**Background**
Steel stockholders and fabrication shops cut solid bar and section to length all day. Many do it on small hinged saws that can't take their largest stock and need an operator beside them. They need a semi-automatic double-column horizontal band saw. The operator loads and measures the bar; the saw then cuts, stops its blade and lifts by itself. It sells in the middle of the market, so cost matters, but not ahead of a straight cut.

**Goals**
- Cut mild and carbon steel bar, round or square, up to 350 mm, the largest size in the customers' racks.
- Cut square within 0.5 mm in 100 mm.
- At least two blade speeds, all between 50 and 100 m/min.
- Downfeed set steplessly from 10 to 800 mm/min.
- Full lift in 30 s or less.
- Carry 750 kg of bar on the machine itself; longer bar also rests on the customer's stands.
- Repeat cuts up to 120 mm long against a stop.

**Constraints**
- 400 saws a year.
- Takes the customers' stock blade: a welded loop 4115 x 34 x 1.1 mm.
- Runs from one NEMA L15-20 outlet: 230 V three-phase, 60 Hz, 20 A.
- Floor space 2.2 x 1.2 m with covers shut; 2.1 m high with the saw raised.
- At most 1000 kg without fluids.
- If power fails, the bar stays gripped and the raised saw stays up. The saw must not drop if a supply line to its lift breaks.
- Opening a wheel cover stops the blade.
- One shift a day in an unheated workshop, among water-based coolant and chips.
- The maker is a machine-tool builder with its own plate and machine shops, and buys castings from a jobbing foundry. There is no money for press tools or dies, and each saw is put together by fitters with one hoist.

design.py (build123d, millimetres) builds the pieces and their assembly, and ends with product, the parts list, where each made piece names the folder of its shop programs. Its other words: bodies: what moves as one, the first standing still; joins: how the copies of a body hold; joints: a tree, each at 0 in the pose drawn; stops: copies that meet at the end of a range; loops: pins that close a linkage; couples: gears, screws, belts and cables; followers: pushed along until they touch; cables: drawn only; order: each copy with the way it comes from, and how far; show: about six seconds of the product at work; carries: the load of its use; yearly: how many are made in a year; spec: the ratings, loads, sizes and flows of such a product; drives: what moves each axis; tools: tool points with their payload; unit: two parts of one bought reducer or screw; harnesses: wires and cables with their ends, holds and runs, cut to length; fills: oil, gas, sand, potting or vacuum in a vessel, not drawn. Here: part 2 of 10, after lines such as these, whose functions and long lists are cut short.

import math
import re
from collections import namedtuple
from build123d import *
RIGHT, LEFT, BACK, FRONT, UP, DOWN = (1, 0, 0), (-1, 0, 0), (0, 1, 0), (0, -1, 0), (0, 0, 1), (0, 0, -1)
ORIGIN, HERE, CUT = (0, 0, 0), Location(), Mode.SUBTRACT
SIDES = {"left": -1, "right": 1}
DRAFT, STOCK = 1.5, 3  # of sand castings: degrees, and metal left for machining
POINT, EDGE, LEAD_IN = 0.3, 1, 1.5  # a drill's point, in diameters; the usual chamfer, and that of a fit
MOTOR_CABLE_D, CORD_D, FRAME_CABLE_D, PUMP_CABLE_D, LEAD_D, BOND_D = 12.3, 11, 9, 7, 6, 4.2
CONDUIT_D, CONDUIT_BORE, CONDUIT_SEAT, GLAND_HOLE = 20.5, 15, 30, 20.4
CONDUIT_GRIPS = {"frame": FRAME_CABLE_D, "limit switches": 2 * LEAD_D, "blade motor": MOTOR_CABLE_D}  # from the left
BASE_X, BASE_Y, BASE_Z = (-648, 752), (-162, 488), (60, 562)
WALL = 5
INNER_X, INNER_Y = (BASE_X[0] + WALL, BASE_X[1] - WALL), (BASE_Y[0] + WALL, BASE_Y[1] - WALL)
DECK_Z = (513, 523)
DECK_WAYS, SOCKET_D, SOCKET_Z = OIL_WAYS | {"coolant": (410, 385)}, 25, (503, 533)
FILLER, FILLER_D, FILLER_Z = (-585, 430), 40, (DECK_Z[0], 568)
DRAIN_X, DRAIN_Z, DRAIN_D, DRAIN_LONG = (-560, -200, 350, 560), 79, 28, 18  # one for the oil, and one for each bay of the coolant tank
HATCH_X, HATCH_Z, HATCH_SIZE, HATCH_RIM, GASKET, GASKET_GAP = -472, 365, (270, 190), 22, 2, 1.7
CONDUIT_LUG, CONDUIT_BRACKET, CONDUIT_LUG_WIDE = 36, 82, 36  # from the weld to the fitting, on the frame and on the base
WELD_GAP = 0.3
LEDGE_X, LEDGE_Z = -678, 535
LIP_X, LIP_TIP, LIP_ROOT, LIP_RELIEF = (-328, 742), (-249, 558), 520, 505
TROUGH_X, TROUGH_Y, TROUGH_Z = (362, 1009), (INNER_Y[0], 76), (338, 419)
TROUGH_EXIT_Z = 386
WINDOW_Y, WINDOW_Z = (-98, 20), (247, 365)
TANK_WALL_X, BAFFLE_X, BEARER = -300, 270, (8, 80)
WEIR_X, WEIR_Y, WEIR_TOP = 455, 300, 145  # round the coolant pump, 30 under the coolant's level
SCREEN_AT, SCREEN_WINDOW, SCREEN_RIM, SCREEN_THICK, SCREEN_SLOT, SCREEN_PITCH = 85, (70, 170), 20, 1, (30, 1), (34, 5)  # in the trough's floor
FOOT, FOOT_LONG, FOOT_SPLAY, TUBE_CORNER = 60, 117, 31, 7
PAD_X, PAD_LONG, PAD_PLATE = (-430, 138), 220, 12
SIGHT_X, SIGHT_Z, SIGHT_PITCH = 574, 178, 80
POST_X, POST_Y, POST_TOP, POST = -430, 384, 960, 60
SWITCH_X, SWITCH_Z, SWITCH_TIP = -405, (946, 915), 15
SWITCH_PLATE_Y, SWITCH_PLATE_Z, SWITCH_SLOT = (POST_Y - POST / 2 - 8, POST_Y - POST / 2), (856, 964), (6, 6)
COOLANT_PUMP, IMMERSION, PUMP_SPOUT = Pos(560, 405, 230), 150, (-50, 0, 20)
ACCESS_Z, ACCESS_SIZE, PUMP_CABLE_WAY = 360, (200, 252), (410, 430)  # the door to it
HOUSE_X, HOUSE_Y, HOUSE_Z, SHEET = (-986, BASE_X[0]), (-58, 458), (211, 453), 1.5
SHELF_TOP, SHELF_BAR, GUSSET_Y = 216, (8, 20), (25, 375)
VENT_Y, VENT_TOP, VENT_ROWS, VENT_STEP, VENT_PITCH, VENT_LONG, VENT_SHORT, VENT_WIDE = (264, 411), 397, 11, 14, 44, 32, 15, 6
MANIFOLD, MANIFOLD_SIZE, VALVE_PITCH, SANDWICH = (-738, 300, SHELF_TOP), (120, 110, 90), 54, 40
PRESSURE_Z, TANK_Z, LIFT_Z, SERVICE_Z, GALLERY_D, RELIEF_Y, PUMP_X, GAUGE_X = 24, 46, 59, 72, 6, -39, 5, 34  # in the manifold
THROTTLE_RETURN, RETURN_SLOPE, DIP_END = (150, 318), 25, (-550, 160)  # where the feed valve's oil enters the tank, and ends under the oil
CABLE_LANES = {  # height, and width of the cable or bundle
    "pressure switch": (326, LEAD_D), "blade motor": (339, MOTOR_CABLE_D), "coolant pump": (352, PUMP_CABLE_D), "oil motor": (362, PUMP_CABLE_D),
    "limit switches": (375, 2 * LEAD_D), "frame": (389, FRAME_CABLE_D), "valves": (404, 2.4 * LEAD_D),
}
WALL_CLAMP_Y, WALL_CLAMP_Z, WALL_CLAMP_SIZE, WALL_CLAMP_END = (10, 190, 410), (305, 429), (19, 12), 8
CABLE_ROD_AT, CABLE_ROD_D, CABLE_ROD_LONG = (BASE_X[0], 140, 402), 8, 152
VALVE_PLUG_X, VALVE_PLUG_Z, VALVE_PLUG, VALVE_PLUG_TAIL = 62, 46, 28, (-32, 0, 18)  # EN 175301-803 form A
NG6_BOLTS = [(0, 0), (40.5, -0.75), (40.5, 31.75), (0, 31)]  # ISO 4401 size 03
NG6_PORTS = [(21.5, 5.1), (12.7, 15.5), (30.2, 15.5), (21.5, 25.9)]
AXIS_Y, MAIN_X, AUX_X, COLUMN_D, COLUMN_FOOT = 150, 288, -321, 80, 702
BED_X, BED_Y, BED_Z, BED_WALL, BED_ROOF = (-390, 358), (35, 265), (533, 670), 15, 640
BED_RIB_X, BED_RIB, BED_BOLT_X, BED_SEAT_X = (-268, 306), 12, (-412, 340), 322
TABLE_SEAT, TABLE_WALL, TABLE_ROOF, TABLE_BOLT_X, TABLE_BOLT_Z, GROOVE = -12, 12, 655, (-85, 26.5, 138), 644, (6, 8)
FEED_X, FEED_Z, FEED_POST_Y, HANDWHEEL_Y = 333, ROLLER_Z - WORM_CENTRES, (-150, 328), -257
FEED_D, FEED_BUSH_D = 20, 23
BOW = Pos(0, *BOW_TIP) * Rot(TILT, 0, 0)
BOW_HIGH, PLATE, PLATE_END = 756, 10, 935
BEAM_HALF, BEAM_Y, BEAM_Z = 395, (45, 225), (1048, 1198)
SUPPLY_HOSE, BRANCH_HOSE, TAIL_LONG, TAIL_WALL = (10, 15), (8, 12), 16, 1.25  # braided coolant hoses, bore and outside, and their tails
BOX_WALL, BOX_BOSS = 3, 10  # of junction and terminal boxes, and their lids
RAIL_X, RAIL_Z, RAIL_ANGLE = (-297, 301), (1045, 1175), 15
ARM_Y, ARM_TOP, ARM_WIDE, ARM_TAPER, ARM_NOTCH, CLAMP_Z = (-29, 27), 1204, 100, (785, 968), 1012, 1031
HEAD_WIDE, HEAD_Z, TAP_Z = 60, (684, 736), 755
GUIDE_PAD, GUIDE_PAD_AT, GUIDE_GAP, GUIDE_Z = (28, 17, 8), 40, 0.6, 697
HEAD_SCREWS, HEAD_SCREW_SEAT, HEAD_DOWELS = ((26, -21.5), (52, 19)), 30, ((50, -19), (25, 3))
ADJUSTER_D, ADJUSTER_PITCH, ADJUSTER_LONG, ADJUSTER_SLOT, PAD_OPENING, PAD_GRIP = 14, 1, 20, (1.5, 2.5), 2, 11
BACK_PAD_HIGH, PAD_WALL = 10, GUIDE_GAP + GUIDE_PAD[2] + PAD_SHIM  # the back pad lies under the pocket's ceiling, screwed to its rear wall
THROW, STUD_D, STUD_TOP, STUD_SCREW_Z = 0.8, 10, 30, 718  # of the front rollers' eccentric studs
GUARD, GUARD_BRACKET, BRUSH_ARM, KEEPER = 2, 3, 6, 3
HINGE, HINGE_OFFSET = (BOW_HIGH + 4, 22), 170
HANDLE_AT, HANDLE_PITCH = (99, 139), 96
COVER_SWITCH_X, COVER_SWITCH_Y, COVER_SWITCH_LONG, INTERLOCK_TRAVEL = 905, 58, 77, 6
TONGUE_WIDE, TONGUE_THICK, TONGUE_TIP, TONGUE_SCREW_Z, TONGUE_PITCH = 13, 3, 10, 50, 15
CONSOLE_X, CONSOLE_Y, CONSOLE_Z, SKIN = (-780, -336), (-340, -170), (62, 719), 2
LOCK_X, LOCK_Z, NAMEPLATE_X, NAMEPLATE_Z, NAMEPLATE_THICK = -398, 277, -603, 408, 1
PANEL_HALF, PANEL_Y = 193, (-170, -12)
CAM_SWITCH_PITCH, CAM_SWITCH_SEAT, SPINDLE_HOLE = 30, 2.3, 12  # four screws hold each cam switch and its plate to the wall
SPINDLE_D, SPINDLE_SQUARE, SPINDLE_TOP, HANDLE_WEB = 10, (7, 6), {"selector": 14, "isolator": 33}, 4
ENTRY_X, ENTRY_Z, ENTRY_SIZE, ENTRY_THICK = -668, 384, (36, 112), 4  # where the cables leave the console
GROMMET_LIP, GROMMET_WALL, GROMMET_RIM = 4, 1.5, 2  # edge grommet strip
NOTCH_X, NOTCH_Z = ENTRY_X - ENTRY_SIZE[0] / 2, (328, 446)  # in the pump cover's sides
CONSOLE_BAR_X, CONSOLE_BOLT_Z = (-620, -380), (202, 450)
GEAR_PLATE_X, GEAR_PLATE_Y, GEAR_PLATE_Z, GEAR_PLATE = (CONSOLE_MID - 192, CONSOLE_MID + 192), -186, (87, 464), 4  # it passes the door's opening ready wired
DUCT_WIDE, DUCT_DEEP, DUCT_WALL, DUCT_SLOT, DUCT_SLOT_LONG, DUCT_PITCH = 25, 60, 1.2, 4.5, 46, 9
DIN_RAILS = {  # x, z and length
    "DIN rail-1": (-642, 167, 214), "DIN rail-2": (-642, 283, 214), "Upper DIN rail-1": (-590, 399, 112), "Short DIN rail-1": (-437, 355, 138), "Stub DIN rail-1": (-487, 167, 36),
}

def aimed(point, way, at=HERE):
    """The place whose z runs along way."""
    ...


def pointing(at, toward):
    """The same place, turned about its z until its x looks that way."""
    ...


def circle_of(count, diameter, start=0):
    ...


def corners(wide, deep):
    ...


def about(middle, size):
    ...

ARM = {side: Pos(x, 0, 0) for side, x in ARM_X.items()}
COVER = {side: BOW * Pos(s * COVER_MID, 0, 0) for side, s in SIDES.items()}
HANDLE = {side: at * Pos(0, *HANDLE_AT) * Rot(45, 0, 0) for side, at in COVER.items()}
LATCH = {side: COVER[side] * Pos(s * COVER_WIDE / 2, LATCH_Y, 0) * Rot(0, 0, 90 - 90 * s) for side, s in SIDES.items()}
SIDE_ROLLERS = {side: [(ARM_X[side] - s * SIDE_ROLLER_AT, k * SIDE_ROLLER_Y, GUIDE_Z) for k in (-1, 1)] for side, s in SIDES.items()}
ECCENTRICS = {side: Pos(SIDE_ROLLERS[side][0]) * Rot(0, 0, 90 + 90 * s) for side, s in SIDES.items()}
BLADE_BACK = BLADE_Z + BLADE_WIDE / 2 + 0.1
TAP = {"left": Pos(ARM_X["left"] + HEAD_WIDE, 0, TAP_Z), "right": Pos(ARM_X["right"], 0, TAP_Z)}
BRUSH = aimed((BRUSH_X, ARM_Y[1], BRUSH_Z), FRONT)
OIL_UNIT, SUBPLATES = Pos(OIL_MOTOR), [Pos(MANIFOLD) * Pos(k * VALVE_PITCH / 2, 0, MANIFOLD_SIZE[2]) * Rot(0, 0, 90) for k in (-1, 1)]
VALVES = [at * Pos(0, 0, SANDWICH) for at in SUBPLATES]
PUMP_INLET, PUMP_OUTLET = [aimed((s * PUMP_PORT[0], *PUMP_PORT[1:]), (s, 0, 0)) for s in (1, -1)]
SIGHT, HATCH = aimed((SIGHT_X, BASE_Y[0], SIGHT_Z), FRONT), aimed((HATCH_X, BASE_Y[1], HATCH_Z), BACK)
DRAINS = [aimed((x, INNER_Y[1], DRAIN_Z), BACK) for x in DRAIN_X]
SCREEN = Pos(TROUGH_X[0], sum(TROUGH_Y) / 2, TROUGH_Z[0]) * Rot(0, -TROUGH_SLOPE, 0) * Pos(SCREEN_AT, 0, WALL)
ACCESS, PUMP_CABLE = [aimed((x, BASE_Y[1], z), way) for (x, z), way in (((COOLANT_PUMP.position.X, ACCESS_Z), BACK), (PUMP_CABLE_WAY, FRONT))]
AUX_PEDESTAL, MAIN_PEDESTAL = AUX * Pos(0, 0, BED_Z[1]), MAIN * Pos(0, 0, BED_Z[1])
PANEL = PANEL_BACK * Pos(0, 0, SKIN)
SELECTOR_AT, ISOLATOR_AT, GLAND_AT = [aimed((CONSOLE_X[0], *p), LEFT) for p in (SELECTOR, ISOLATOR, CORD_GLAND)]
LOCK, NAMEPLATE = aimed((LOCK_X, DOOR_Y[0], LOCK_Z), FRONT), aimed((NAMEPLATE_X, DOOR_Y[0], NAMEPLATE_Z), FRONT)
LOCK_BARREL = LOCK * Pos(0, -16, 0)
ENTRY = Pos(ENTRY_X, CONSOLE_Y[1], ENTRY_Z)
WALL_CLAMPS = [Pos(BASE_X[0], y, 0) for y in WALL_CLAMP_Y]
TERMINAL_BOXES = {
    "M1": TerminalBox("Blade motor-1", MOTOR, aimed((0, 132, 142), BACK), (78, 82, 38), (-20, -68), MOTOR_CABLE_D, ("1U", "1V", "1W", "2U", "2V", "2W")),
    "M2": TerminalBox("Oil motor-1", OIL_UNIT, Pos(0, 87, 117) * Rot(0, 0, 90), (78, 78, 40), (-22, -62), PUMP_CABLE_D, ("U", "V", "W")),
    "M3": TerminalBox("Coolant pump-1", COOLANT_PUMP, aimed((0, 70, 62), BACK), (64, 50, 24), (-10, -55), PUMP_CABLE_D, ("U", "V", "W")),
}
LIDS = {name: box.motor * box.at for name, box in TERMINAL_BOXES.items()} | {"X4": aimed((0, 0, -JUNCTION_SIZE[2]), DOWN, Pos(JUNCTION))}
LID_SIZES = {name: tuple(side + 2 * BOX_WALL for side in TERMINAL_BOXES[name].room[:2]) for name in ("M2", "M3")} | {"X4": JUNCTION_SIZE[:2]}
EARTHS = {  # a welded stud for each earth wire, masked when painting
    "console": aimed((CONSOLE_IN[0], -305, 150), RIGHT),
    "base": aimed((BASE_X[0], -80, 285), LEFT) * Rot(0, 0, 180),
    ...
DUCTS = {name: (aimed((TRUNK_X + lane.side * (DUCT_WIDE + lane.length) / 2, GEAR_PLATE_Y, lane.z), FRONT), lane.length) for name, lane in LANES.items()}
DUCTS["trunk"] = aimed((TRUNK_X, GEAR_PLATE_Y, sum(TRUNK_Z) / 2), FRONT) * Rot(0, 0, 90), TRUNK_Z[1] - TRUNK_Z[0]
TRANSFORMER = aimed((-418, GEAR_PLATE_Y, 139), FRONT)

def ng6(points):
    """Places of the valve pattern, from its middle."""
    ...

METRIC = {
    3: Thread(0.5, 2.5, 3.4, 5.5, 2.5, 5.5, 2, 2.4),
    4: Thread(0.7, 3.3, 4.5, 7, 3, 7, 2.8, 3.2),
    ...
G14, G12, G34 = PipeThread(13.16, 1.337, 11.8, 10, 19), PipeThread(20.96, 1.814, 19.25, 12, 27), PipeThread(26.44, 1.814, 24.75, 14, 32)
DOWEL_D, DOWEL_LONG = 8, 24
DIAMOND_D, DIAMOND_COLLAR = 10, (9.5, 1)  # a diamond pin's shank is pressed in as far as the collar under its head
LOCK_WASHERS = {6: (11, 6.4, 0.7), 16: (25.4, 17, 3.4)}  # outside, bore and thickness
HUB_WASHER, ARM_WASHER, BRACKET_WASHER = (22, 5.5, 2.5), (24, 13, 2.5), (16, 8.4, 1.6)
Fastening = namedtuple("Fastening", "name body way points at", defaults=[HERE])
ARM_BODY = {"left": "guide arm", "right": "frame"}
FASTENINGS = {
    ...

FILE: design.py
    "fixed arm": Fastening("Cap screw M12x50", "frame", BACK, [(-ARM_WIDE / 2, ARM_Y[0] - ARM_WASHER[2], CLAMP_Z)], ARM["right"]),  # tightened to 25 N m
    "guard bracket": Fastening("Hex bolt M8x16", "guide arm", RIGHT, [(-GUARD_BRACKET - BRACKET_WASHER[2], 0, TAP_Z)], ARM["left"]),
    "guard top": Fastening("Cap screw M6x12", "guide arm", DOWN, [(-32, 0, HEAD_Z[1] + 3)], ARM["left"]),
    "guard top nut": Fastening("Nut M6", "guide arm", UP, [(-32, 0, HEAD_Z[1] - GUARD)], ARM["left"]),
    "brush arm": Fastening("Cap screw M6x16", "frame", FRONT, [(x, ARM_Y[1] + 6, 728) for x in (-25, -8)], ARM["right"]),
    "brush nut": Fastening("Nut M8", "frame", UP, [(0, 0, -BRUSH_ARM)], BRUSH),
    "console": Fastening("Nut M8", "base", BACK, [(x, GEAR_PLATE_Y, z) for x in CONSOLE_BAR_X for z in CONSOLE_BOLT_Z]),
    "panel": Fastening("Pan screw M4x10", "base", DOWN, [(k * (PANEL_HALF - 9), y, 0) for k in (-1, 0, 1) for y in (PANEL_Y[0] + 9, PANEL_Y[1] - 9)], PANEL),
    **{name: Fastening("Cap screw M4x12", "base", DOWN, [(x, y, CAM_SWITCH_SEAT) for x, y in corners(CAM_SWITCH_PITCH, CAM_SWITCH_PITCH)], at) for name, at in (("selector", SELECTOR_AT), ("isolator", ISOLATOR_AT))},
    "selector handle": Fastening("Cap screw M4x12", "speed selector", DOWN, [(0, 0, SPINDLE_TOP["selector"] + HANDLE_WEB)], SELECTOR_AT),
    "isolator handle": Fastening("Cap screw M4x12", "isolator", DOWN, [(0, 0, SPINDLE_TOP["isolator"] + HANDLE_WEB)], ISOLATOR_AT),
    "rails": Fastening("Pan screw M4x8", "base", BACK, [(end, GEAR_PLATE_Y - 1, z) for x, z, length in DIN_RAILS.values() for end in about(x, length - 15)]),
    "ducts": Fastening("Pan screw M4x8", "base", BACK, [tuple((at * Pos(x, 0, DUCT_WALL)).position) for at, length in DUCTS.values() for x in about(0, length / 2)]),
    "gland plate": Fastening("Pan screw M4x10", "base", FRONT, [(x, ENTRY_THICK, z) for x, z in corners(28, 126)], ENTRY),
    **{f"{place} earth": Fastening("Nut M6", place if place in ("door", "frame") else "base", DOWN, [(0, 0, 3 + LOCK_WASHERS[6][2])], at) for place, at in EARTHS.items()},
    "transformer": Fastening("Pan screw M4x8", "base", DOWN, [(x, y, 2) for x, y in corners(70, 84)], TRANSFORMER),
    "nameplate": Fastening("Pan screw M4x8", "door", DOWN, [(x, y, NAMEPLATE_THICK) for x, y in corners(121, 78)], NAMEPLATE),
    "lock": Fastening("Pan screw M4x6", "door", UP, [(0, y, -SKIN) for y in (-39, 39)], LOCK),
    "lock cam": Fastening("Pan screw M5x10", "lock cam", UP, [(0, 0, -20.2)], LOCK_BARREL),
}
for group, grip in (("gland plate", ENTRY_THICK + SKIN), ("nameplate", NAMEPLATE_THICK + SKIN)):  # the console's sheet is too thin to tap
    _, body, way, points, at = FASTENINGS[group]
    FASTENINGS[f"{group} nuts"] = Fastening("Nut M4", body, tuple(-v for v in way), [tuple(Vector(point) + Vector(way) * grip) for point in points], at)
for side, s in SIDES.items():
    hinge_screws = [k * HINGE_OFFSET + x for k in (-1, 1) for x in (-18, 18)]
    pad_x, pad_seat = -s * GUIDE_PAD_AT, GUIDE_PAD[2] + PAD_GRIP
    FASTENINGS |= {
        f"{side} head": Fastening("Cap screw M6x35", ARM_BODY[side], UP, [(-s * x, y, HEAD_Z[0] + HEAD_SCREW_SEAT) for x, y in HEAD_SCREWS], ARM[side]),
        f"{side} front pad": Fastening("Cap screw M5x16", ARM_BODY[side], BACK, [(pad_x, -GUIDE_GAP - pad_seat, GUIDE_Z)], ARM[side]),
        f"{side} rear pad": Fastening("Cap screw M5x16", ARM_BODY[side], FRONT, [(pad_x, GUIDE_GAP + pad_seat, GUIDE_Z)], ARM[side]),
        f"{side} back pad": Fastening("Cap screw M5x16", ARM_BODY[side], FRONT, [(pad_x, PAD_WALL + 8, BLADE_BACK + BACK_PAD_HIGH / 2)], ARM[side]),
        f"{side} rear roller": Fastening("Button screw M8x20", ARM_BODY[side], UP, SIDE_ROLLERS[side][1:]),
        f"{side} eccentric": Fastening("Set screw M6x6", ARM_BODY[side], RIGHT, [(THROW - STUD_D / 2 - 6, 0, STUD_SCREW_Z - GUIDE_Z)], ECCENTRICS[side]),
        f"{side} guard": Fastening("Pan screw M5x8", ARM_BODY[side], BACK, [(-s * 7, ARM_Y[0] - GUARD, z) for z in (693, 723)], ARM[side]),
        f"{side} tap": Fastening("Cap screw M5x16", ARM_BODY[side], LEFT, [(6, -12, 5)], TAP[side]),
        f"{side} hinge feet": Fastening("Pan screw M5x10", "frame", FRONT, [(x, BOW_HIGH + 2, HINGE[1] - 17) for x in hinge_screws], COVER[side]),
        f"{side} hinges": Fastening("Pan screw M5x10", f"{side} cover", FRONT, [(x, BOW_HIGH + 2, HINGE[1] + 17) for x in hinge_screws], COVER[side]),
        f"{side} hinge nuts": Fastening("Nut M5", f"{side} cover", BACK, [(x, BOW_HIGH - SHEET, HINGE[1] + 17) for x in hinge_screws], COVER[side]),
        f"{side} handle": Fastening("Cap screw M6x20", f"{side} cover", DOWN, [(x, 0, 12) for x in about(0, HANDLE_PITCH)], HANDLE[side]),
        f"{side} handle nuts": Fastening("Nut M6", f"{side} cover", UP, [(x, 0, -SHEET) for x in about(0, HANDLE_PITCH)], HANDLE[side]),
        f"{side} keeper": Fastening("Pan screw M5x10", "frame", UP, [(x, 0, -KEEPER) for x in (-32, -16)], LATCH[side]),
        f"{side} tongue": Fastening("Pan screw M4x8", f"{side} cover", FRONT, [(x, COVER_SWITCH_Y + TONGUE_THICK / 2, PLATE + TONGUE_SCREW_Z) for x in about(s * COVER_SWITCH_X, TONGUE_PITCH)], BOW),
    }

# Dowels: the middle of each, in the joint face
DOWELS = {
    "bed": [Pos(x, AXIS_Y, BED_Z[0]) for x in (-380, BED_RIB_X[1] + 6)],
    "main pedestal": [MAIN_PEDESTAL * Pos(0, y, 0) for y in about(0, 150)],
    "table": [aimed((x, BED_Y[0], TABLE_BOLT_Z + 6), FRONT) for x in about(TABLE_BOLT_X[1], 280)],
    "rail": [aimed((x, BEAM_Y[0], sum(RAIL_Z) / 2), FRONT) for x in about(0, 400)],
    "fixed arm": [ARM["right"] * Pos(-ARM_WIDE / 2, 14, RAIL_Z[1] - 4)],
    **{f"{side} head": [ARM[side] * Pos(-s * x, y, HEAD_Z[1]) for x, y in HEAD_DOWELS] for side, s in SIDES.items()},
}
# The second of each pair is a diamond pin. Its lands lie across the line between the two, so the holes' distances may differ by 0.11
DIAMOND_PINS = {group: pointing(second, first.position - second.position) for group, (first, *others) in DOWELS.items() for second in others}


def read_name(name):
    """Kind, thread and length of a fastener."""
    kind, d, length = re.fullmatch(r"(.+) M(\d+)x?(\d*)", name).groups()
    return kind, int(d), int(length or 0)


def seats(group):
    one = FASTENINGS[group]
    return [aimed(point, tuple(-v for v in one.way), one.at) for point in one.points]


# Features. Each works on the part that is being built.
def outlined(plane, outline):
    """A sketch of corners (u, v) or (u, v, radius)."""
    with BuildSketch(plane) as sketch:
        Polygon(*[corner[:2] for corner in outline], align=None)
        for u, v, radius in [corner for corner in outline if len(corner) == 3]:
            fillet(sketch.vertices().sort_by_distance((u, v, 0))[0], radius)
    return sketch.sketch


def across(axis, level):
    return {"x": (Plane.YZ.offset(level), RIGHT), "y": (Plane.XZ.offset(-level), BACK), "z": (Plane.XY.offset(level), UP)}[axis]


def slab(axis, outline, span, mode=Mode.ADD):
    """An outline, seen along the axis and extruded over the span."""
    plane, way = across(axis, span[0])
    extrude(outlined(plane, outline), span[1] - span[0], dir=way, mode=mode)


def drafted(axis, outline, span, edge=0, mode=Mode.ADD):
    """A cast slab: it draws in from the start of the span, and its far edges are rounded."""
    plane, way = across(axis, span[0])
    if plane.z_dir.dot(Vector(way)) * (span[1] - span[0]) < 0:
        plane, outline = Plane(plane.origin, x_dir=plane.x_dir, z_dir=-plane.z_dir), [(u, -v, *radius) for u, v, *radius in outline]
    leftward = sum(a[0] * b[1] - a[1] * b[0] for a, b in zip(outline, [*outline[1:], outline[0]])) > 0
    with BuildPart(mode=Mode.PRIVATE) as form:
        extrude(outlined(Plane.XY, outline if leftward else outline[::-1]), abs(span[1] - span[0]), taper=DRAFT)
        if edge:
            fillet(form.faces().sort_by(Axis.Z)[-1].edges(), edge)
    add(plane * form.part, mode=mode)


def oblong(u, v, radius=0):
    return [(a, b, radius)[: 3 if radius else 2] for a, b in ((u[0], v[0]), (u[1], v[0]), (u[1], v[1]), (u[0], v[1]))]


def symmetric(half):
    return [*half, *[(-u, *rest) for u, *rest in half[::-1]]]


def block(x, y, z, mode=Mode.ADD):
    with Locations((sum(x) / 2, sum(y) / 2, sum(z) / 2)):
        Box(abs(x[1] - x[0]), abs(y[1] - y[0]), abs(z[1] - z[0]), mode=mode)


def rounds(diameter, starts, way, length, mode=Mode.ADD):
    """Bosses or holes, from each start along way."""
    with Locations(*[aimed(start, way) for start in starts]):
        Cylinder(diameter / 2, length, align=(Align.CENTER, Align.CENTER, Align.MIN), mode=mode)


def axial(diameter, span, mode=Mode.ADD):
    rounds(diameter, [(0, 0, span[0])], UP, span[1] - span[0], mode)


def prism(flats, start, way, length, sides=6, mode=Mode.ADD):
    with BuildSketch(Plane(aimed(start, way))) as sketch:
        RegularPolygon(flats / 2, sides, major_radius=False)
    extrude(sketch.sketch, length, mode=mode)


def turned(profile, at=HERE, mode=Mode.ADD):
    """A profile of (diameter, z) or (diameter, z, radius), revolved about the z of at."""
    place = Plane(at)
    section = outlined(Plane(place.origin, x_dir=place.x_dir, z_dir=-place.y_dir), [(d / 2, *rest) for d, *rest in profile])
    revolve(section, Axis(place.origin, place.z_dir), mode=mode)


def boss(diameter, length, at=HERE, mode=Mode.ADD):
    """A round cast boss or hollow, with draft."""
    turned([(0, 0), (diameter, 0), (diameter - 2 * length * math.tan(math.radians(DRAFT)), length, STOCK), (0, length)], at, mode)


def blend(casting, radius=3):
    """Fillets a casting's sharp inside corners."""
    normals = {}
    for face in casting.faces():
        for edge in face.edges():
            normals.setdefault(edge, []).append(face.normal_at(edge @ 0.5))
    fillet([edge for edge, ways in normals.items() if ways[0].dot(ways[-1]) < 0.7 and casting.part.is_inside(edge @ 0.5 + (ways[0] - ways[-1]) / 10)], radius)


def sleeve(outside, bore, length, edge=EDGE):
    """A ring with its four edges chamfered."""
    turned([(bore + 2 * edge, 0), (outside - 2 * edge, 0), (outside, edge), (outside, length - edge), (outside - 2 * edge, length), (bore + 2 * edge, length), (bore, length - edge), (bore, edge)])


def groove(floor, span, mouth):
    turned(oblong((floor, mouth), span), mode=CUT)


def bend_radius(thick):
    return thick * (1.25 if thick >= 3 else 1)


def folded(axis, line, thick, span):
    """Bent sheet: the metal lies to the left of the line."""
    radius = bend_radius(thick)
    ways = [(Vector(b) - Vector(a)).normalized() for a, b in zip(line, line[1:])]
    near, far = [], []
    for point, before, after in zip(line, [ways[0], *ways], [*ways, ways[-1]]):
        other = Vector(point) + Vector(UP).cross(before + after) * (thick / (1 + before.dot(after)))
        turn = before.cross(after).Z
        near.append((*point, radius + thick * (turn > 0))[: 3 if abs(turn) > 1e-6 else 2])
        far.append((other.X, other.Y, radius + thick * (turn < 0))[: 3 if abs(turn) > 1e-6 else 2])
    slab(axis, near + far[::-1], span)


def keyway(wide, floor, span, mode=CUT, high=20):
    """A round-ended keyseat on the +y side of a shaft along z."""
    with BuildSketch(Plane.XZ.offset(-floor)) as sketch:
        with Locations((0, sum(span) / 2)):
            SlotOverall(span[1] - span[0], wide, rotation=90)
    extrude(sketch.sketch, high, dir=BACK, mode=mode)


def screw_holes(group, at, diameter, span):
    with Locations(*[at.inverse() * seat * Pos(0, 0, sum(span) / 2) for seat in seats(group)]):
        Cylinder(diameter / 2, span[1] - span[0], mode=CUT)


# A hole goes down the z of its place. d is its drill or reamer; a tapped one has the thread's diameter, pitch and depth too.
Bore = namedtuple("Bore", "at d depth tap pitch tap_depth reamed flat", defaults=[0, 0, 0, False, False])


def tap_hole(at, d, depth):
    return Bore(at, METRIC[d].core, depth + math.ceil(2 * METRIC[d].pitch), d, METRIC[d].pitch, depth)


def port_hole(at, size, depth=0):
    depth = depth or size.stud + 3
    return Bore(at, size.core, depth + 3, size.d, size.pitch, depth)


def placed(groups, at):
    """Seat, thread and length of each screw of these fastenings, seen from a piece that is placed at at."""
    return [(at.inverse() * seat, *read_name(FASTENINGS[group].name)[1:]) for group in groups for seat in seats(group)]


def clearances(*groups, at=HERE):
    return [Bore(seat, METRIC[d].hole, length + d) for seat, d, length in placed(groups, at)]


def sunk(*groups, at=HERE, depth):
    """Clearance holes with their counterbores."""
    heads = [Bore(seat * Pos(0, 0, depth), METRIC[d].head + (1 if d < 8 else 2), depth, flat=True) for seat, d, _ in placed(groups, at)]
    return clearances(*groups, at=at) + heads


def tappings(*groups, at=HERE):
    return [tap_hole(seat, d, length + math.ceil(2 * METRIC[d].pitch)) for seat, d, length in placed(groups, at)]


def dowel_holes(*groups, at=HERE, upper=False):
    sizes = (DOWEL_D, DIAMOND_D if upper else DOWEL_D)
    return [Bore(at.inverse() * place * Rot(180 * upper, 0, 0), d, DOWEL_LONG / 2 + 1, reamed=True) for group in groups for place, d in zip(DOWELS[group], sizes)]


def bored(*holes):
    for hole in holes:
        d, depth = (hole.d - 0.2, hole.depth + 1) if hole.reamed else (hole.d, hole.depth)
        mouth, step = (hole.d, hole.depth) if hole.reamed else (hole.tap, hole.tap_depth)
        upper = [(mouth, 0), (mouth, -step), (d, -step)] if mouth else [(d, 0)]
        turned([(0, 0), *upper, (d, -depth), (0, -depth - POINT * d * (not hole.flat))], hole.at, CUT)


def drilled(*groups, at=HERE, counterbore=0):
    bored(*(sunk(*groups, at=at, depth=counterbore) if counterbore else clearances(*groups, at=at)))


def tapped(*groups, at=HERE):
    bored(*tappings(*groups, at=at))


Pipe = namedtuple("Pipe", "d wall radius points")


def bent(pipe):
    """Tube or rod, bent at each of its points."""
    with BuildPart() as piece:
        with BuildLine() as path:
            FilletPolyline(*pipe.points, radius=pipe.radius)
        with BuildSketch(Plane(pipe.points[0], z_dir=Vector(pipe.points[1]) - Vector(pipe.points[0]))):
            Circle(pipe.d / 2)
            if pipe.wall:
                Circle(pipe.d / 2 - pipe.wall, mode=CUT)
        sweep(path=path.line)
    return piece.part


def ring(outside, bore, length):
    with BuildPart() as piece:
        turned(oblong((bore, outside), (0, length)))
    return piece.part


def hose_tail(hose, at, way_deep):
    """A barbed tail inside the ferrule that is crimped over its hose, and its way, which goes on into the body."""
    bore, outside = hose
    ferrule = [(outside + 1.2, 0), (outside + 1.2, TAIL_LONG - 2), (outside, TAIL_LONG - 2), (outside, 1)]
    turned([(0, 0), *ferrule, (bore, 1), (bore, TAIL_LONG - 6), (bore + 0.8, TAIL_LONG - 6), (bore - 0.6, TAIL_LONG), (0, TAIL_LONG)], at)
    turned(oblong((0, bore - 2 * TAIL_WALL), (-way_deep, TAIL_LONG)), at, CUT)


def cable_gland(cable, flats, start, way, length):
    """A gland on a box's wall, closed on its cable."""
    prism(flats, start, way, length - 4)
    rounds(flats - 3, [start], way, length)
    rounds(cable, [Vector(start) - Vector(way) * BOX_WALL], way, length + BOX_WALL, CUT)


def box_room(name, size, at):
    """The room under a lid, with a boss for each of the lid's screws."""
    long, wide, deep = size
    with BuildSketch(Plane(at)) as room:
        RectangleRounded(long, wide, BOX_WALL)
        with Locations(*[point[:2] for point in FASTENINGS[f"{name} lid"].points]):
            Circle(BOX_BOSS / 2, mode=CUT)
    extrude(room.sketch, -deep, mode=CUT)
    tapped(f"{name} lid", at=LIDS[name] * at.inverse())


def motor_studs(name):
    """Where the ring terminals lie in a terminal box: the windings' in a row on the board, the earth's on the floor."""
    box = TERMINAL_BOXES[name]
    (long, wide, deep), count = box.room, len(box.pins)
    return {pin: (long / 2 - 12, 12 * (k - (count - 1) / 2), box.gland[0] - 2) for k, pin in enumerate(box.pins)} | {"PE": (long / 2 - 26, wide / 2 - 7, 3 - deep)}


def terminal_box(name):
    """Hollows a motor's terminal box, and gives it its gland, board and studs M4."""
    box, studs = TERMINAL_BOXES[name], motor_studs(name)
    (long, _, deep), (level, tip) = box.room, box.gland
    box_room(name, box.room, box.at)
    cable_gland(box.cable, round(box.cable) + 10, (box.at * Pos(-long / 2 - BOX_WALL, 0, level)).position, tuple(-Plane(box.at).x_dir), -tip - long / 2 - BOX_WALL)
    extrude(outlined(Plane(box.at).offset(-deep), oblong(about(long / 2 - 12, 12), about(0, 12 * len(box.pins)), 2)), deep + level - 4)
    for x, y, z in studs.values():
        turned([(0, -deep - z), (8, -deep - z), (8, 0), (4, 0), (4, 1), (8, 1), (8, 4), (4, 4), (4, 6), (0, 6)], box.at * Pos(x, y, z))


def make_box_lid(name):  # with a foamed-in gasket
    with BuildPart() as piece:
        slab("z", oblong(*[about(0, side) for side in LID_SIZES[name]], 2 * BOX_WALL), (0, BOX_WALL))
        drilled(f"{name} lid", at=LIDS[name])
    return piece.part


# Base: a welded tank of plate, with the chip trough at its right front
ANCHOR_HOLE = Bore(aimed((0, -8, 0), DOWN), 14, WALL + 1)


def make_base_foot():
    with BuildPart() as piece:
        slab("y", oblong(about(0, FOOT), (0, BASE_Z[0]), TUBE_CORNER), (-FOOT_SPLAY, FOOT_LONG))
        slab("y", oblong(about(0, FOOT - 2 * WALL), (WALL, BASE_Z[0] - WALL), TUBE_CORNER - WALL), (-FOOT_SPLAY, FOOT_LONG), CUT)
        slab("x", [(-FOOT_SPLAY, 0), (FOOT_LONG - FOOT_SPLAY, 0), (FOOT_LONG, BASE_Z[0]), (0, BASE_Z[0])], (-FOOT, FOOT), Mode.INTERSECT)
        bored(ANCHOR_HOLE)
    return piece.part


def make_base_floor():
    with BuildPart() as piece:
        block(INNER_X, INNER_Y, (BASE_Z[0], BASE_Z[0] + WALL))
    return piece.part


LEDGE_END = [(LEDGE_X, BASE_Z[1]), (LEDGE_X, LEDGE_Z), (BASE_X[0], LEDGE_Z), (BASE_X[0], BASE_Z[0])]


def make_front_wall():
    top, left, right = BASE_Z[1], LIP_X[0] - WALL, LIP_X[1] + WALL
    pan = [(BASE_X[1], BASE_Z[0]), (BASE_X[1], TROUGH_EXIT_Z), (TROUGH_X[1], TROUGH_Z[1]), (TROUGH_X[1], top)]
    with BuildPart() as piece:
        slab("y", [*pan, (right, top), (right, LIP_RELIEF), (left, LIP_RELIEF), (left, top), *LEDGE_END], (BASE_Y[0], INNER_Y[0]))
        folded("x", [LIP_TIP, (BASE_Y[0], LIP_ROOT), (BASE_Y[0], LIP_RELIEF)], WALL, LIP_X)  # drip lip
        drilled("sight glass")
    return piece.part


def make_sight_glass_pad():  # inside the front wall
    with BuildPart() as piece:
        slab("z", oblong(about(0, 50), about(0, SIGHT_PITCH + 50), 8), (-WALL - PLATE, -WALL))
        tapped("sight glass", at=SIGHT)
    return piece.part


def make_lip_end():
    outline = [(INNER_Y[0], LIP_RELIEF), (INNER_Y[0], BASE_Z[1]), (LIP_TIP[0], BASE_Z[1]), LIP_TIP, (BASE_Y[0], LIP_ROOT), (BASE_Y[0], LIP_RELIEF)]
    with BuildPart() as piece:
        slab("x", outline, (0, WALL))
    return piece.part


def make_rear_wall():
    y = (INNER_Y[1], BASE_Y[1])
    with BuildPart() as piece:
        slab("y", [(BASE_X[1], BASE_Z[0]), (BASE_X[1], BASE_Z[1]), *LEDGE_END], y)
        for at, (wide, high) in ((HATCH, HATCH_SIZE), (ACCESS, ACCESS_SIZE)):
            slab("y", oblong(about(at.position.X, wide), about(at.position.Z, high), 12), y, CUT)
        rounds(DRAIN_D + WELD_GAP, [at.position for at in DRAINS], BACK, WALL, CUT)
        rounds(GROMMET_HOLE[PUMP_CABLE_D], [PUMP_CABLE.position], FRONT, WALL, CUT)
        tapped("hatch", "access cover", "cable clips")
    return piece.part


def make_access_cover():  # its slots cool the coolant pump
    with BuildPart() as piece:
        slab("z", oblong(*[about(0, size + 2 * HATCH_RIM) for size in ACCESS_SIZE], 8), (0, SHEET))
        with BuildSketch(), GridLocations(VENT_PITCH, VENT_STEP, 4, 9):
            SlotOverall(VENT_LONG, VENT_WIDE)
        extrude(amount=SHEET, mode=CUT)
        drilled("access cover", at=ACCESS)
    return piece.part


def make_pump_bracket():  # a channel in the coolant tank
    half, leg = 85, 50
    with BuildPart() as piece:
        folded("y", [(half, -leg), (half, 0), (-half, 0), (-half, -leg)], WALL, (-60, INNER_Y[1] - COOLANT_PUMP.position.Y))
        axial(82, (-WALL, 0), CUT)
        tapped("coolant pump", at=COOLANT_PUMP)
    return piece.part


HATCH_OUTLINE, HATCH_OPENING = [oblong(*[about(0, size + 2 * rim) for size in HATCH_SIZE], 12) for rim in (HATCH_RIM, 0)]


def make_tank_hatch():  # the oil tank is cleaned here
    with BuildPart() as piece:
        slab("z", HATCH_OUTLINE, (0, WALL))
        drilled("hatch", at=HATCH * Pos(0, 0, GASKET_GAP))
    return piece.part


def make_hatch_gasket():
    with BuildPart() as piece:
        slab("z", HATCH_OUTLINE, (0, GASKET))
        slab("z", HATCH_OPENING, (0, GASKET), CUT)
        drilled("hatch", at=HATCH)
    return piece.part


DRAIN_SOCKET, DECK_SOCKET, FILLER_NECK = (DRAIN_D, DRAIN_LONG, G12), (SOCKET_D, SOCKET_Z[1] - SOCKET_Z[0], G14), (FILLER_D, FILLER_Z[1] - FILLER_Z[0], G34)


def weld_socket(outside, length, size):
    """A socket with a pipe thread, welded into the tank."""
    with BuildPart() as piece:
        axial(outside, (0, length))
        chamfer(piece.edges().filter_by(GeomType.CIRCLE).sort_by(Axis.Z)[-1], EDGE)
        bored(port_hole(Pos(0, 0, length), size, length))
    return piece.part


def make_drain_socket():
    return weld_socket(*DRAIN_SOCKET)


def make_deck_socket():
    return weld_socket(*DECK_SOCKET)


def make_filler_neck():
    return weld_socket(*FILLER_NECK)


def make_filler_cap():  # with breather and dipstick
    with BuildPart() as piece:
        turned([(0, -400), (4, -400), (4, -G34.stud), (G34.d, -G34.stud), (G34.d, 0), (36, 0), (36, 8), (48, 8), (48, 32, 6), (0, 32)])
        rounds(8, [(x, y, 8) for x, y in circle_of(12, 53)], UP, 24, CUT)
    return piece.part


def make_screw_plug(size):  # DIN 908
    with BuildPart() as piece:
        turned([(0, -size.stud), (size.d, -size.stud), (size.d, 0), (size.flats - 1, 0), (size.flats - 1, 4, 1), (0, 4)])
        prism(size.d // 2, (0, 0, 4), DOWN, 7, mode=CUT)
    return piece.part


def lug_toe(reach, lean):
    return -reach - WALL * math.tan(math.radians(lean))


def make_conduit_lug(reach, lean=0):  # its root is bevelled to its lean
    half, toe = CONDUIT_LUG_WIDE / 2, lug_toe(reach, lean)
    with BuildPart() as piece:
        slab("z", symmetric([(half, toe), (half, half, half - 2)]), (-WALL, 0))
        axial(GLAND_HOLE, (-WALL, 0), CUT)
        if lean:
            slab("x", [(toe, -WALL), (-reach, 0), (toe, 0)], (-half, half), CUT)
    return piece.part


def make_conduit_fitting(name):  # its cap locks the conduit, and its insert grips the cable
    grip = CONDUIT_GRIPS[name]
    with BuildPart() as piece:
        turned([(0, -12), (20, -12), (20, 5), (26.5, 5), (26.5, CONDUIT_SEAT, 2), (0, CONDUIT_SEAT)])
        prism(27, ORIGIN, UP, 5)
        turned([(0, -12), (grip, -12), (grip, 10), (CONDUIT_D, 10), (CONDUIT_D, CONDUIT_SEAT), (0, CONDUIT_SEAT)], mode=CUT)
    return piece.part


WALL_CLAMP_BORES = clearances("cable clamps", at=WALL_CLAMPS[0])[:2]
WALL_CLAMP_OUTLINE = [*[(0, z) for z in WALL_CLAMP_Z], *[(-WALL_CLAMP_SIZE[0], z, 2) for z in reversed(WALL_CLAMP_Z)]]


def make_cable_clamp():  # a comb that holds each cable against the base's wall
    thick = WALL_CLAMP_SIZE[1]
    with BuildPart() as piece:
        slab("y", WALL_CLAMP_OUTLINE, about(0, thick))
        for z, d in CABLE_LANES.values():
            block((-d / 2, 0), about(0, thick), about(z, d), CUT)
            rounds(d, [(-d / 2, -thick / 2, z)], BACK, thick, CUT)
        bored(*WALL_CLAMP_BORES)
    return piece.part


CABLE_ROD = Pipe(CABLE_ROD_D, 0, 12, [ORIGIN, (-CABLE_ROD_LONG, 0, 0), (-CABLE_ROD_LONG, 0, 30)])


def make_cable_rod():
    return bent(CABLE_ROD)


def make_left_wall():
    with BuildPart() as piece:
        folded("y", LEDGE_END, WALL, INNER_Y)
        for bore, places in WALL_WAYS.items():  # above the oil
            rounds(GROMMET_HOLE[bore], [at.position for at in places], RIGHT, WALL, CUT)
        rounds(SOCKET_D + WELD_GAP, [(BASE_X[0], *THROTTLE_RETURN)], RIGHT, WALL, CUT)
        tapped("pump cover top", "cable clamps")
    return piece.part


def make_right_wall():
    x = (INNER_X[1], BASE_X[1])
    with BuildPart() as piece:
        block(x, INNER_Y, BASE_Z)
        block(x, (TROUGH_Y[0], TROUGH_Y[1] + WALL), (TROUGH_EXIT_Z, BASE_Z[1]), CUT)
        slab("x", oblong(WINDOW_Y, WINDOW_Z, 3), x, CUT)  # the coolant tank is filled and cleaned here
    return piece.part


def make_tank_wall():  # between oil and coolant
    with BuildPart() as piece:
        block((0, WALL), INNER_Y, (BASE_Z[0] + WALL, DECK_Z[0]))
    return piece.part


def make_baffle():  # carries the deck under the main column
    with BuildPart() as piece:
        block((0, WALL), INNER_Y, (BASE_Z[0] + WALL, DECK_Z[0]))
        for y in (-20, 340):
            slab("x", oblong(about(y, 180), (110, 400), 30), (0, WALL), CUT)
    return piece.part


def make_weir():  # fines settle before it, and only clear coolant runs over to the pump
    with BuildPart() as piece:
        folded("z", [(WEIR_X, INNER_Y[1]), (WEIR_X, WEIR_Y), (INNER_X[1], WEIR_Y)], WALL, (BASE_Z[0] + WALL, WEIR_TOP))
    return piece.part


def make_deck_bearer():  # under each side of the bed
    with BuildPart() as piece:
        block((TANK_WALL_X + WALL, BAFFLE_X), about(0, BEARER[0]), (DECK_Z[0] - BEARER[1], DECK_Z[0]))
    return piece.part


TROUGH_LINE = [(TROUGH_X[0], DECK_Z[0]), *zip(TROUGH_X, TROUGH_Z), (TROUGH_X[1], BASE_Z[1])]


def make_chip_trough():
    middle = sum(TROUGH_Y) / 2
    with BuildPart() as piece:
        folded("y", TROUGH_LINE, WALL, TROUGH_Y)
        with BuildSketch(Plane.YZ.offset(TROUGH_X[1])):  # hand hole
            with BuildLine():
                arc = ThreePointArc((middle - 58, 516), (middle, 550), (middle + 58, 516))
                Line(arc @ 1, arc @ 0)
            make_face()
        extrude(amount=-WALL, mode=CUT)
        extrude(outlined(Plane(SCREEN), oblong(*[about(0, size) for size in SCREEN_WINDOW], WALL)), 2 * WALL, both=True, mode=CUT)
        tapped("chip screen")
    return piece.part


def make_chip_screen():  # finer than the pump's inlet
    with BuildPart() as piece:
        slab("z", oblong(*[about(0, size + 2 * SCREEN_RIM) for size in SCREEN_WINDOW], 6), (0, SCREEN_THICK))
        with BuildSketch(), GridLocations(*SCREEN_PITCH, *[(size - 2) // pitch for size, pitch in zip(SCREEN_WINDOW, SCREEN_PITCH)]):
            SlotOverall(*SCREEN_SLOT)
        extrude(amount=SCREEN_THICK, mode=CUT)
        drilled("chip screen", at=SCREEN)
    return piece.part


def make_trough_back():
    with BuildPart() as piece:
        slab("y", [*TROUGH_LINE, (INNER_X[1], BASE_Z[1]), (INNER_X[1], DECK_Z[0])], (TROUGH_Y[1], TROUGH_Y[1] + WALL))
    return piece.part


def make_deck():
    with BuildPart() as piece:
        block(INNER_X, INNER_Y, DECK_Z)
        block((TROUGH_X[0] + WALL, INNER_X[1]), TROUGH_Y, DECK_Z, CUT)
        rounds(SOCKET_D + WELD_GAP, [(*way, DECK_Z[0]) for way in DECK_WAYS.values()], UP, PLATE, CUT)
        rounds(FILLER_D + WELD_GAP, [(*FILLER, DECK_Z[0])], UP, PLATE, CUT)
        tapped("bed", "gear guard")
        bored(*dowel_holes("bed"))
    return piece.part


def bed_pad(x):
    with BuildPart() as piece:
        block((x, x + PAD_LONG), (BED_Y[0] - 5, BED_Y[1] + 5), (DECK_Z[1], BED_Z[0]))
        tapped("bed")
        bored(*dowel_holes("bed"))
    return piece.part


def make_left_bed_pad():
    return bed_pad(PAD_X[0])


def make_right_bed_pad():
    return bed_pad(PAD_X[1])


def make_console_bar():
    with BuildPart() as piece:
        block(about(0, 40), (CONSOLE_Y[1], BASE_Y[0]), (CONSOLE_Z[0] + 38, CONSOLE_BOLT_Z[1] + 30))
    return piece.part


POST_BORE = Bore(aimed(ORIGIN, FRONT), FEED_BUSH_D, PLATE + 2, reamed=True)


def make_shaft_post():  # the two are reamed in line after welding; the wide foot takes the worm's thrust
    with BuildPart() as piece:
        slab("y", symmetric([(28, DECK_Z[1] - FEED_Z), (16, BASE_Z[1] - FEED_Z), (16, 0)]), (0, PLATE))
        rounds(32, [ORIGIN], BACK, PLATE)
        bored(POST_BORE)
    return piece.part


POST_AT = Pos(POST_X, POST_Y, DECK_Z[1])


def make_switch_post():
    span = (0, POST_TOP - DECK_Z[1])
    with BuildPart() as piece:
        slab("z", oblong(about(0, POST), about(0, POST), TUBE_CORNER), span)
        slab("z", oblong(about(0, POST - 2 * WALL), about(0, POST - 2 * WALL), TUBE_CORNER - WALL), span, CUT)
        tapped("switch plate", at=POST_AT)
    return piece.part


def make_switch_plate():  # its slots set how far the dogs press the plungers in
    with BuildPart() as piece:
        slab("y", oblong(about(POST_X, POST), SWITCH_PLATE_Z, 3), SWITCH_PLATE_Y)
        with BuildSketch(*[Plane(seat) for seat in seats("switch plate")]):
            SlotCenterToCenter(*SWITCH_SLOT)
        extrude(amount=SWITCH_PLATE_Y[0] - SWITCH_PLATE_Y[1], mode=CUT)
        tapped("limit switches")
    return piece.part


def make_post_plug():  # its ribs, which take up the tube's tolerance, are drawn pressed flat
    with BuildPart() as piece:
        slab("z", oblong(about(0, POST), about(0, POST), TUBE_CORNER), (0, 4))
        fillet(piece.edges().group_by(Axis.Z)[-1], 3)
        for size, mode in ((POST - 2 * WALL + 0.04, Mode.ADD), (POST - 3 * WALL, CUT)):
            slab("z", oblong(about(0, size), about(0, size), TUBE_CORNER - WALL), (-12, 0), mode)
    return piece.part


SIGHT_PANE = oblong((-8, 8), (-27, 27), 3)


def make_sight_glass():
    with BuildPart() as piece:
        slab("z", oblong((-21, 21), (-59, 59), 9), (0, 12))
        chamfer(piece.edges().group_by(Axis.Z)[-1], 2.5)
        slab("z", oblong((-14, 14), (-53, 53), 6), (10, 12), CUT)  # inside the raised rim
        slab("z", SIGHT_PANE, (6, 10), CUT)
        slab("z", oblong((-6, 6), (-25, 25), 2), (2, 6), CUT)
        rounds(11, [(0, y, 0) for y in about(0, SIGHT_PITCH)], UP, 10, CUT)
        rounds(16.5, [(0, y, 0) for y in about(0, SIGHT_PITCH)], UP, 1.55, CUT)  # O-rings 12x2
        rounds(3, [(0, -SIGHT_PITCH / 2, 4)], BACK, SIGHT_PITCH, CUT)
    return piece.part


def make_sight_glass_pane():
    with BuildPart() as piece:
        slab("z", SIGHT_PANE, (6, 8))
    return piece.part


PLUNGER, M12_SOCKET, BOOT_LONG = aimed((0, 0, 14), RIGHT), 11, 6

SWITCH_SOCKET, COVER_SWITCH_LEAD = aimed((-60 - M12_SOCKET, 0, 14), LEFT), aimed((-COVER_SWITCH_LONG - BOOT_LONG, 0, 21), LEFT)


def make_limit_switch():
    with BuildPart() as piece:
        slab("z", oblong((-60, 0), (-15, 15), 3), (0, 28))
        rounds(4.3, [(-45, y, 0) for y in (-10, 10)], UP, 28, CUT)
        turned(oblong((0, 10.1), (-18, 0)), PLUNGER, CUT)
        turned([(0, -M12_SOCKET), (12, -M12_SOCKET), (12, 0), (8.4, 0), (8.4, -9), (0, -9)], SWITCH_SOCKET)  # IEC 61076-2-101
    return piece.part


def make_switch_plunger():
    with BuildPart() as piece:
        turned([(0, -14), (10, -14), (10, SWITCH_TIP, 4), (0, SWITCH_TIP)], PLUNGER)
    return piece.part


def make_coolant_pump():
    low, (spout, _, spout_z) = -IMMERSION, PUMP_SPOUT
    with BuildPart() as piece:
        slab("z", oblong((-47, 47), (-47, 47), 8), (0, 8))
        turned([(0, low), (78, low), (78, low + 40), (40, low + 50), (40, 0), (64, 0), (64, 30), (80, 34), (80, 92, 10), (0, 92)])
        with Locations((0, 0, 58)), PolarLocations(41, 24):  # fins
            Box(6, 2.5, 44)
        extrude(outlined(Plane(TERMINAL_BOXES["M3"].at), oblong(*[about(0, side) for side in LID_SIZES["M3"]], 2 * BOX_WALL)), -26)
        block((-22, 22), (32, 45), (40, 80))
        terminal_box("M3")
        rounds(16, [PUMP_SPOUT], RIGHT, -spout)
        axial(68, (low + 2, low + 28), CUT)  # volute
        with Locations((0, 0, low)), GridLocations(4, 1, 11, 1):  # the inlet's screen
            Box(1.5, 44, 4, mode=CUT)
        rounds(10, [(-12, 0, low + 28)], UP, spout_z - low - 22, CUT)
        hose_tail(SUPPLY_HOSE, aimed(PUMP_SPOUT, LEFT), 40)
        drilled("coolant pump", at=COOLANT_PUMP)
    return piece.part


# Hydraulic unit, on a shelf at the left end
SHELF_X, SHELF_Y = (HOUSE_X[0] + SHEET, HOUSE_X[1]), (HOUSE_Y[0] + 2, HOUSE_Y[1] - 2)


def make_pump_shelf():
    with BuildPart() as piece:
        block(SHELF_X, SHELF_Y, (HOUSE_Z[0], SHELF_TOP))
        drilled("oil motor", "manifold")
    return piece.part


def make_shelf_bar():
    with BuildPart() as piece:
        block((SHELF_X[0], SHELF_X[0] + SHELF_BAR[0]), SHELF_Y, (SHELF_TOP, SHELF_TOP + SHELF_BAR[1]))
        tapped("pump cover foot")
    return piece.part


def make_shelf_gusset():
    with BuildPart() as piece:
        slab("y", [(0, 0), (-300, 0), (-300, -6), (0, -146)], (0, WALL))
    return piece.part


def make_pump_cover():
    line = [(HOUSE_X[1] - SHEET, HOUSE_Z[1] + 28), (HOUSE_X[1] - SHEET, HOUSE_Z[1]), (HOUSE_X[0], HOUSE_Z[1]), (HOUSE_X[0], HOUSE_Z[0])]
    with BuildPart() as piece:
        folded("y", line, SHEET, (HOUSE_Y[0] + SHEET, HOUSE_Y[1] - SHEET))
        with BuildSketch(Plane.YZ.offset(HOUSE_X[0])):
            for row in range(VENT_ROWS):
                edge, way, z = VENT_Y[row % 2], (1, -1)[row % 2], VENT_TOP - row * VENT_STEP
                with Locations(*[(edge + way * (k * VENT_PITCH + VENT_LONG / 2), z) for k in range(3)]):
                    SlotOverall(VENT_LONG, VENT_WIDE)
                with Locations((edge + way * (3 * VENT_PITCH + VENT_SHORT / 2), z)):
                    SlotOverall(VENT_SHORT, VENT_WIDE)
        extrude(amount=SHEET, mode=CUT)
        drilled("pump cover top", "pump cover foot")
    return piece.part


def cable_notch(less=0):
    return oblong((NOTCH_X + less, HOUSE_X[1] + 20), (NOTCH_Z[0] + less, NOTCH_Z[1] - less), 9 - less)


def make_pump_cover_side():
    with BuildPart() as piece:
        slab("y", [(HOUSE_X[0], HOUSE_Z[0]), (HOUSE_X[1], HOUSE_Z[0]), (HOUSE_X[1], HOUSE_Z[1]), (HOUSE_X[0], HOUSE_Z[1], 2 * SHEET)], (0, SHEET))
        slab("y", cable_notch(), (0, SHEET), CUT)
    return piece.part


def grommet_strip(opening, sheet):
    """A rubber channel round an opening in sheet that starts at y = 0."""
    for less, span in ((-GROMMET_LIP, (-GROMMET_WALL, 0)), (0, (0, sheet)), (-GROMMET_LIP, (sheet, sheet + GROMMET_WALL))):
        slab("y", opening(less), span)
    slab("y", opening(GROMMET_RIM), (-GROMMET_WALL, sheet + GROMMET_WALL), CUT)


def make_edge_grommet():
    with BuildPart() as piece:
        grommet_strip(cable_notch, SHEET)
        split(bisect_by=Plane.YZ.offset(HOUSE_X[1] - 1), keep=Keep.BOTTOM)
    return piece.part


def make_oil_motor():  # IEC 80 with feet and B14 face
    with BuildPart() as piece:
        turned([(19.4, -3), (80, -3), (80, 0), (120, 0), (120, 14), (140, 30), (140, 165), (156, 165), (156, 235, 15), (0, 235), (0, 60), (25.4, 60), (25.4, 9.8), (19.4, 9.8)], aimed(ORIGIN, BACK))
        block((-76, 76), (35, 165), (-80, -70))
        block((-40, 40), (35, 165), (-70, -55))
        extrude(outlined(Plane(TERMINAL_BOXES["M2"].at), oblong(*[about(0, side) for side in LID_SIZES["M2"]], 2 * BOX_WALL)), -62)
        terminal_box("M2")
        rounds(10, [(x, y, -80) for x, y, _ in FASTENINGS["oil motor"].points], UP, 10, CUT)
        tapped("oil pump", at=OIL_UNIT)
    return piece.part


def motor_shaft(d, length, key_wide, key_top):
    """A motor's shaft with its key; z runs into the motor."""
    with BuildPart() as piece:
        turned([(0, -length), (d, -length), (d, 10), (d + 6, 10), (d + 6, 59.8), (0, 59.8)])
        keyway(key_wide, 0, (4 - length, -6), Mode.ADD, key_top)
    return piece.part


def make_oil_motor_shaft():
    return motor_shaft(19, 40, 6, 12)


def make_oil_pump():
    with BuildPart() as piece:
        turned([(80, 0), (120, 0), (120, -10), (84, -10), (70, -60), (0, -60), (0, -50.2), (36.4, -50.2), (36.4, -3.5), (80, -3.5)], aimed(ORIGIN, BACK))
        slab("y", oblong((-33, 33), (-55, 35), 18), (-140, -60))
        drilled("oil pump", at=OIL_UNIT)
        bored(port_hole(PUMP_INLET, G12), port_hole(PUMP_OUTLET, G14))
    return piece.part


def make_oil_pump_shaft():
    with BuildPart() as piece:
        turned([(19, -3.7), (36, -3.7), (36, -50), (0, -50), (0, -40), (19, -40)])
        block((-3, 3), (0, 12.3), (-40, 0), CUT)
    return piece.part


# The manifold. Under T, A, B and P of each valve a hole goes down to its gallery; B of the lift valve only opens the pilot check
GALLERY_Z = (SERVICE_Z, LIFT_Z, 84, PRESSURE_Z), (TANK_Z, SERVICE_Z, SERVICE_Z, PRESSURE_Z)
RISERS = [(Pos(MANIFOLD).inverse() * at * Pos(x, y, z - MANIFOLD_SIZE[2])).position for at, heights in zip(SUBPLATES, GALLERY_Z) for (x, y), z in zip(ng6(NG6_PORTS), heights)]
LIFT_T, LIFT_A, _, LIFT_P, VISE_T, VISE_A, VISE_B, VISE_P = RISERS
# For each port, where its drilling ends and the face that it opens on
DRILLINGS = {
    "gallery": (VISE_P, LEFT),
    "pressure": (Vector(PUMP_X, VISE_P.Y, PRESSURE_Z), FRONT),
    "gauge": (Vector(GAUGE_X, VISE_P.Y, PRESSURE_Z), FRONT),
    "relief": (Vector(LIFT_P.X, LIFT_P.Y, TANK_Z), FRONT),
    "clamp": (VISE_A, FRONT),
    "to throttle": (LIFT_T, FRONT),
    "tank gallery": (Vector(LIFT_P.X, RELIEF_Y, TANK_Z), RIGHT),
    "lift": (LIFT_A, BACK),
    "release": (VISE_B, BACK),
    "return": (Vector(VISE_T.X, RELIEF_Y, TANK_Z), BACK),
}
DRILLED = {name: abs(Vector(MANIFOLD_SIZE).dot(Vector(way))) / 2 - end.dot(Vector(way)) for name, (end, way) in DRILLINGS.items()}
PORTS = {name: aimed(end + Vector(way) * DRILLED[name], way) for name, (end, way) in DRILLINGS.items()}
PORT_AT = {name: Pos(MANIFOLD) * at for name, at in PORTS.items()}
MANIFOLD_BORES = [
    *[port_hole(at, G14) for name, at in PORTS.items() if name != "relief"],
    Bore(PORTS["relief"], 17.5, 19, 19.05, 1.588, 12.5),  # cartridge cavity 08, 3/4-16 UNF
    Bore(PORTS["relief"], 12.7, 30, reamed=True),
    *[Bore(at, GALLERY_D, DRILLED[name] + 1) for name, at in PORTS.items()],
    *[Bore(Pos(end.X, end.Y, MANIFOLD_SIZE[2]), GALLERY_D + 0.5, MANIFOLD_SIZE[2] - end.Z + 3.5) for end in RISERS],
    *tappings("manifold", "lift valve", "vise valve", at=Pos(MANIFOLD)),
]


def make_manifold():  # two ISO 4401 NG6 subplates
    wide, deep, high = MANIFOLD_SIZE
    with BuildPart() as piece:
        block(about(0, wide), about(0, deep), (0, high))
        bored(*MANIFOLD_BORES)
    return piece.part


def valve_face(high, port_depth):
    """Bolt holes, ports and O-ring recesses of an NG6 valve."""
    rounds(METRIC[5].hole, [(x, y, 0) for x, y in ng6(NG6_BOLTS)], UP, high, CUT)
    for d, depth in ((6.5, port_depth), (12.9, 1.4)):
        rounds(d, [(x, y, 0) for x, y in ng6(NG6_PORTS)], UP, depth, CUT)


def make_solenoid_valve():  # at rest P is shut, and A and B are open to T; its plugs hold rectifiers
    with BuildPart() as piece:
        block((-34, 34), (-23, 23), (0, 42))
        rounds(40, [(-102, 0, 22)], RIGHT, 204)
        for x in about(0, 2 * VALVE_PLUG_X):
            block(about(x, VALVE_PLUG), about(0, VALVE_PLUG), (34, VALVE_PLUG_Z))
            coil_blades(Pos(x, 0, VALVE_PLUG_Z))
        tapped("valve plugs", at=VALVES[0])
        valve_face(42, 12)
    return piece.part
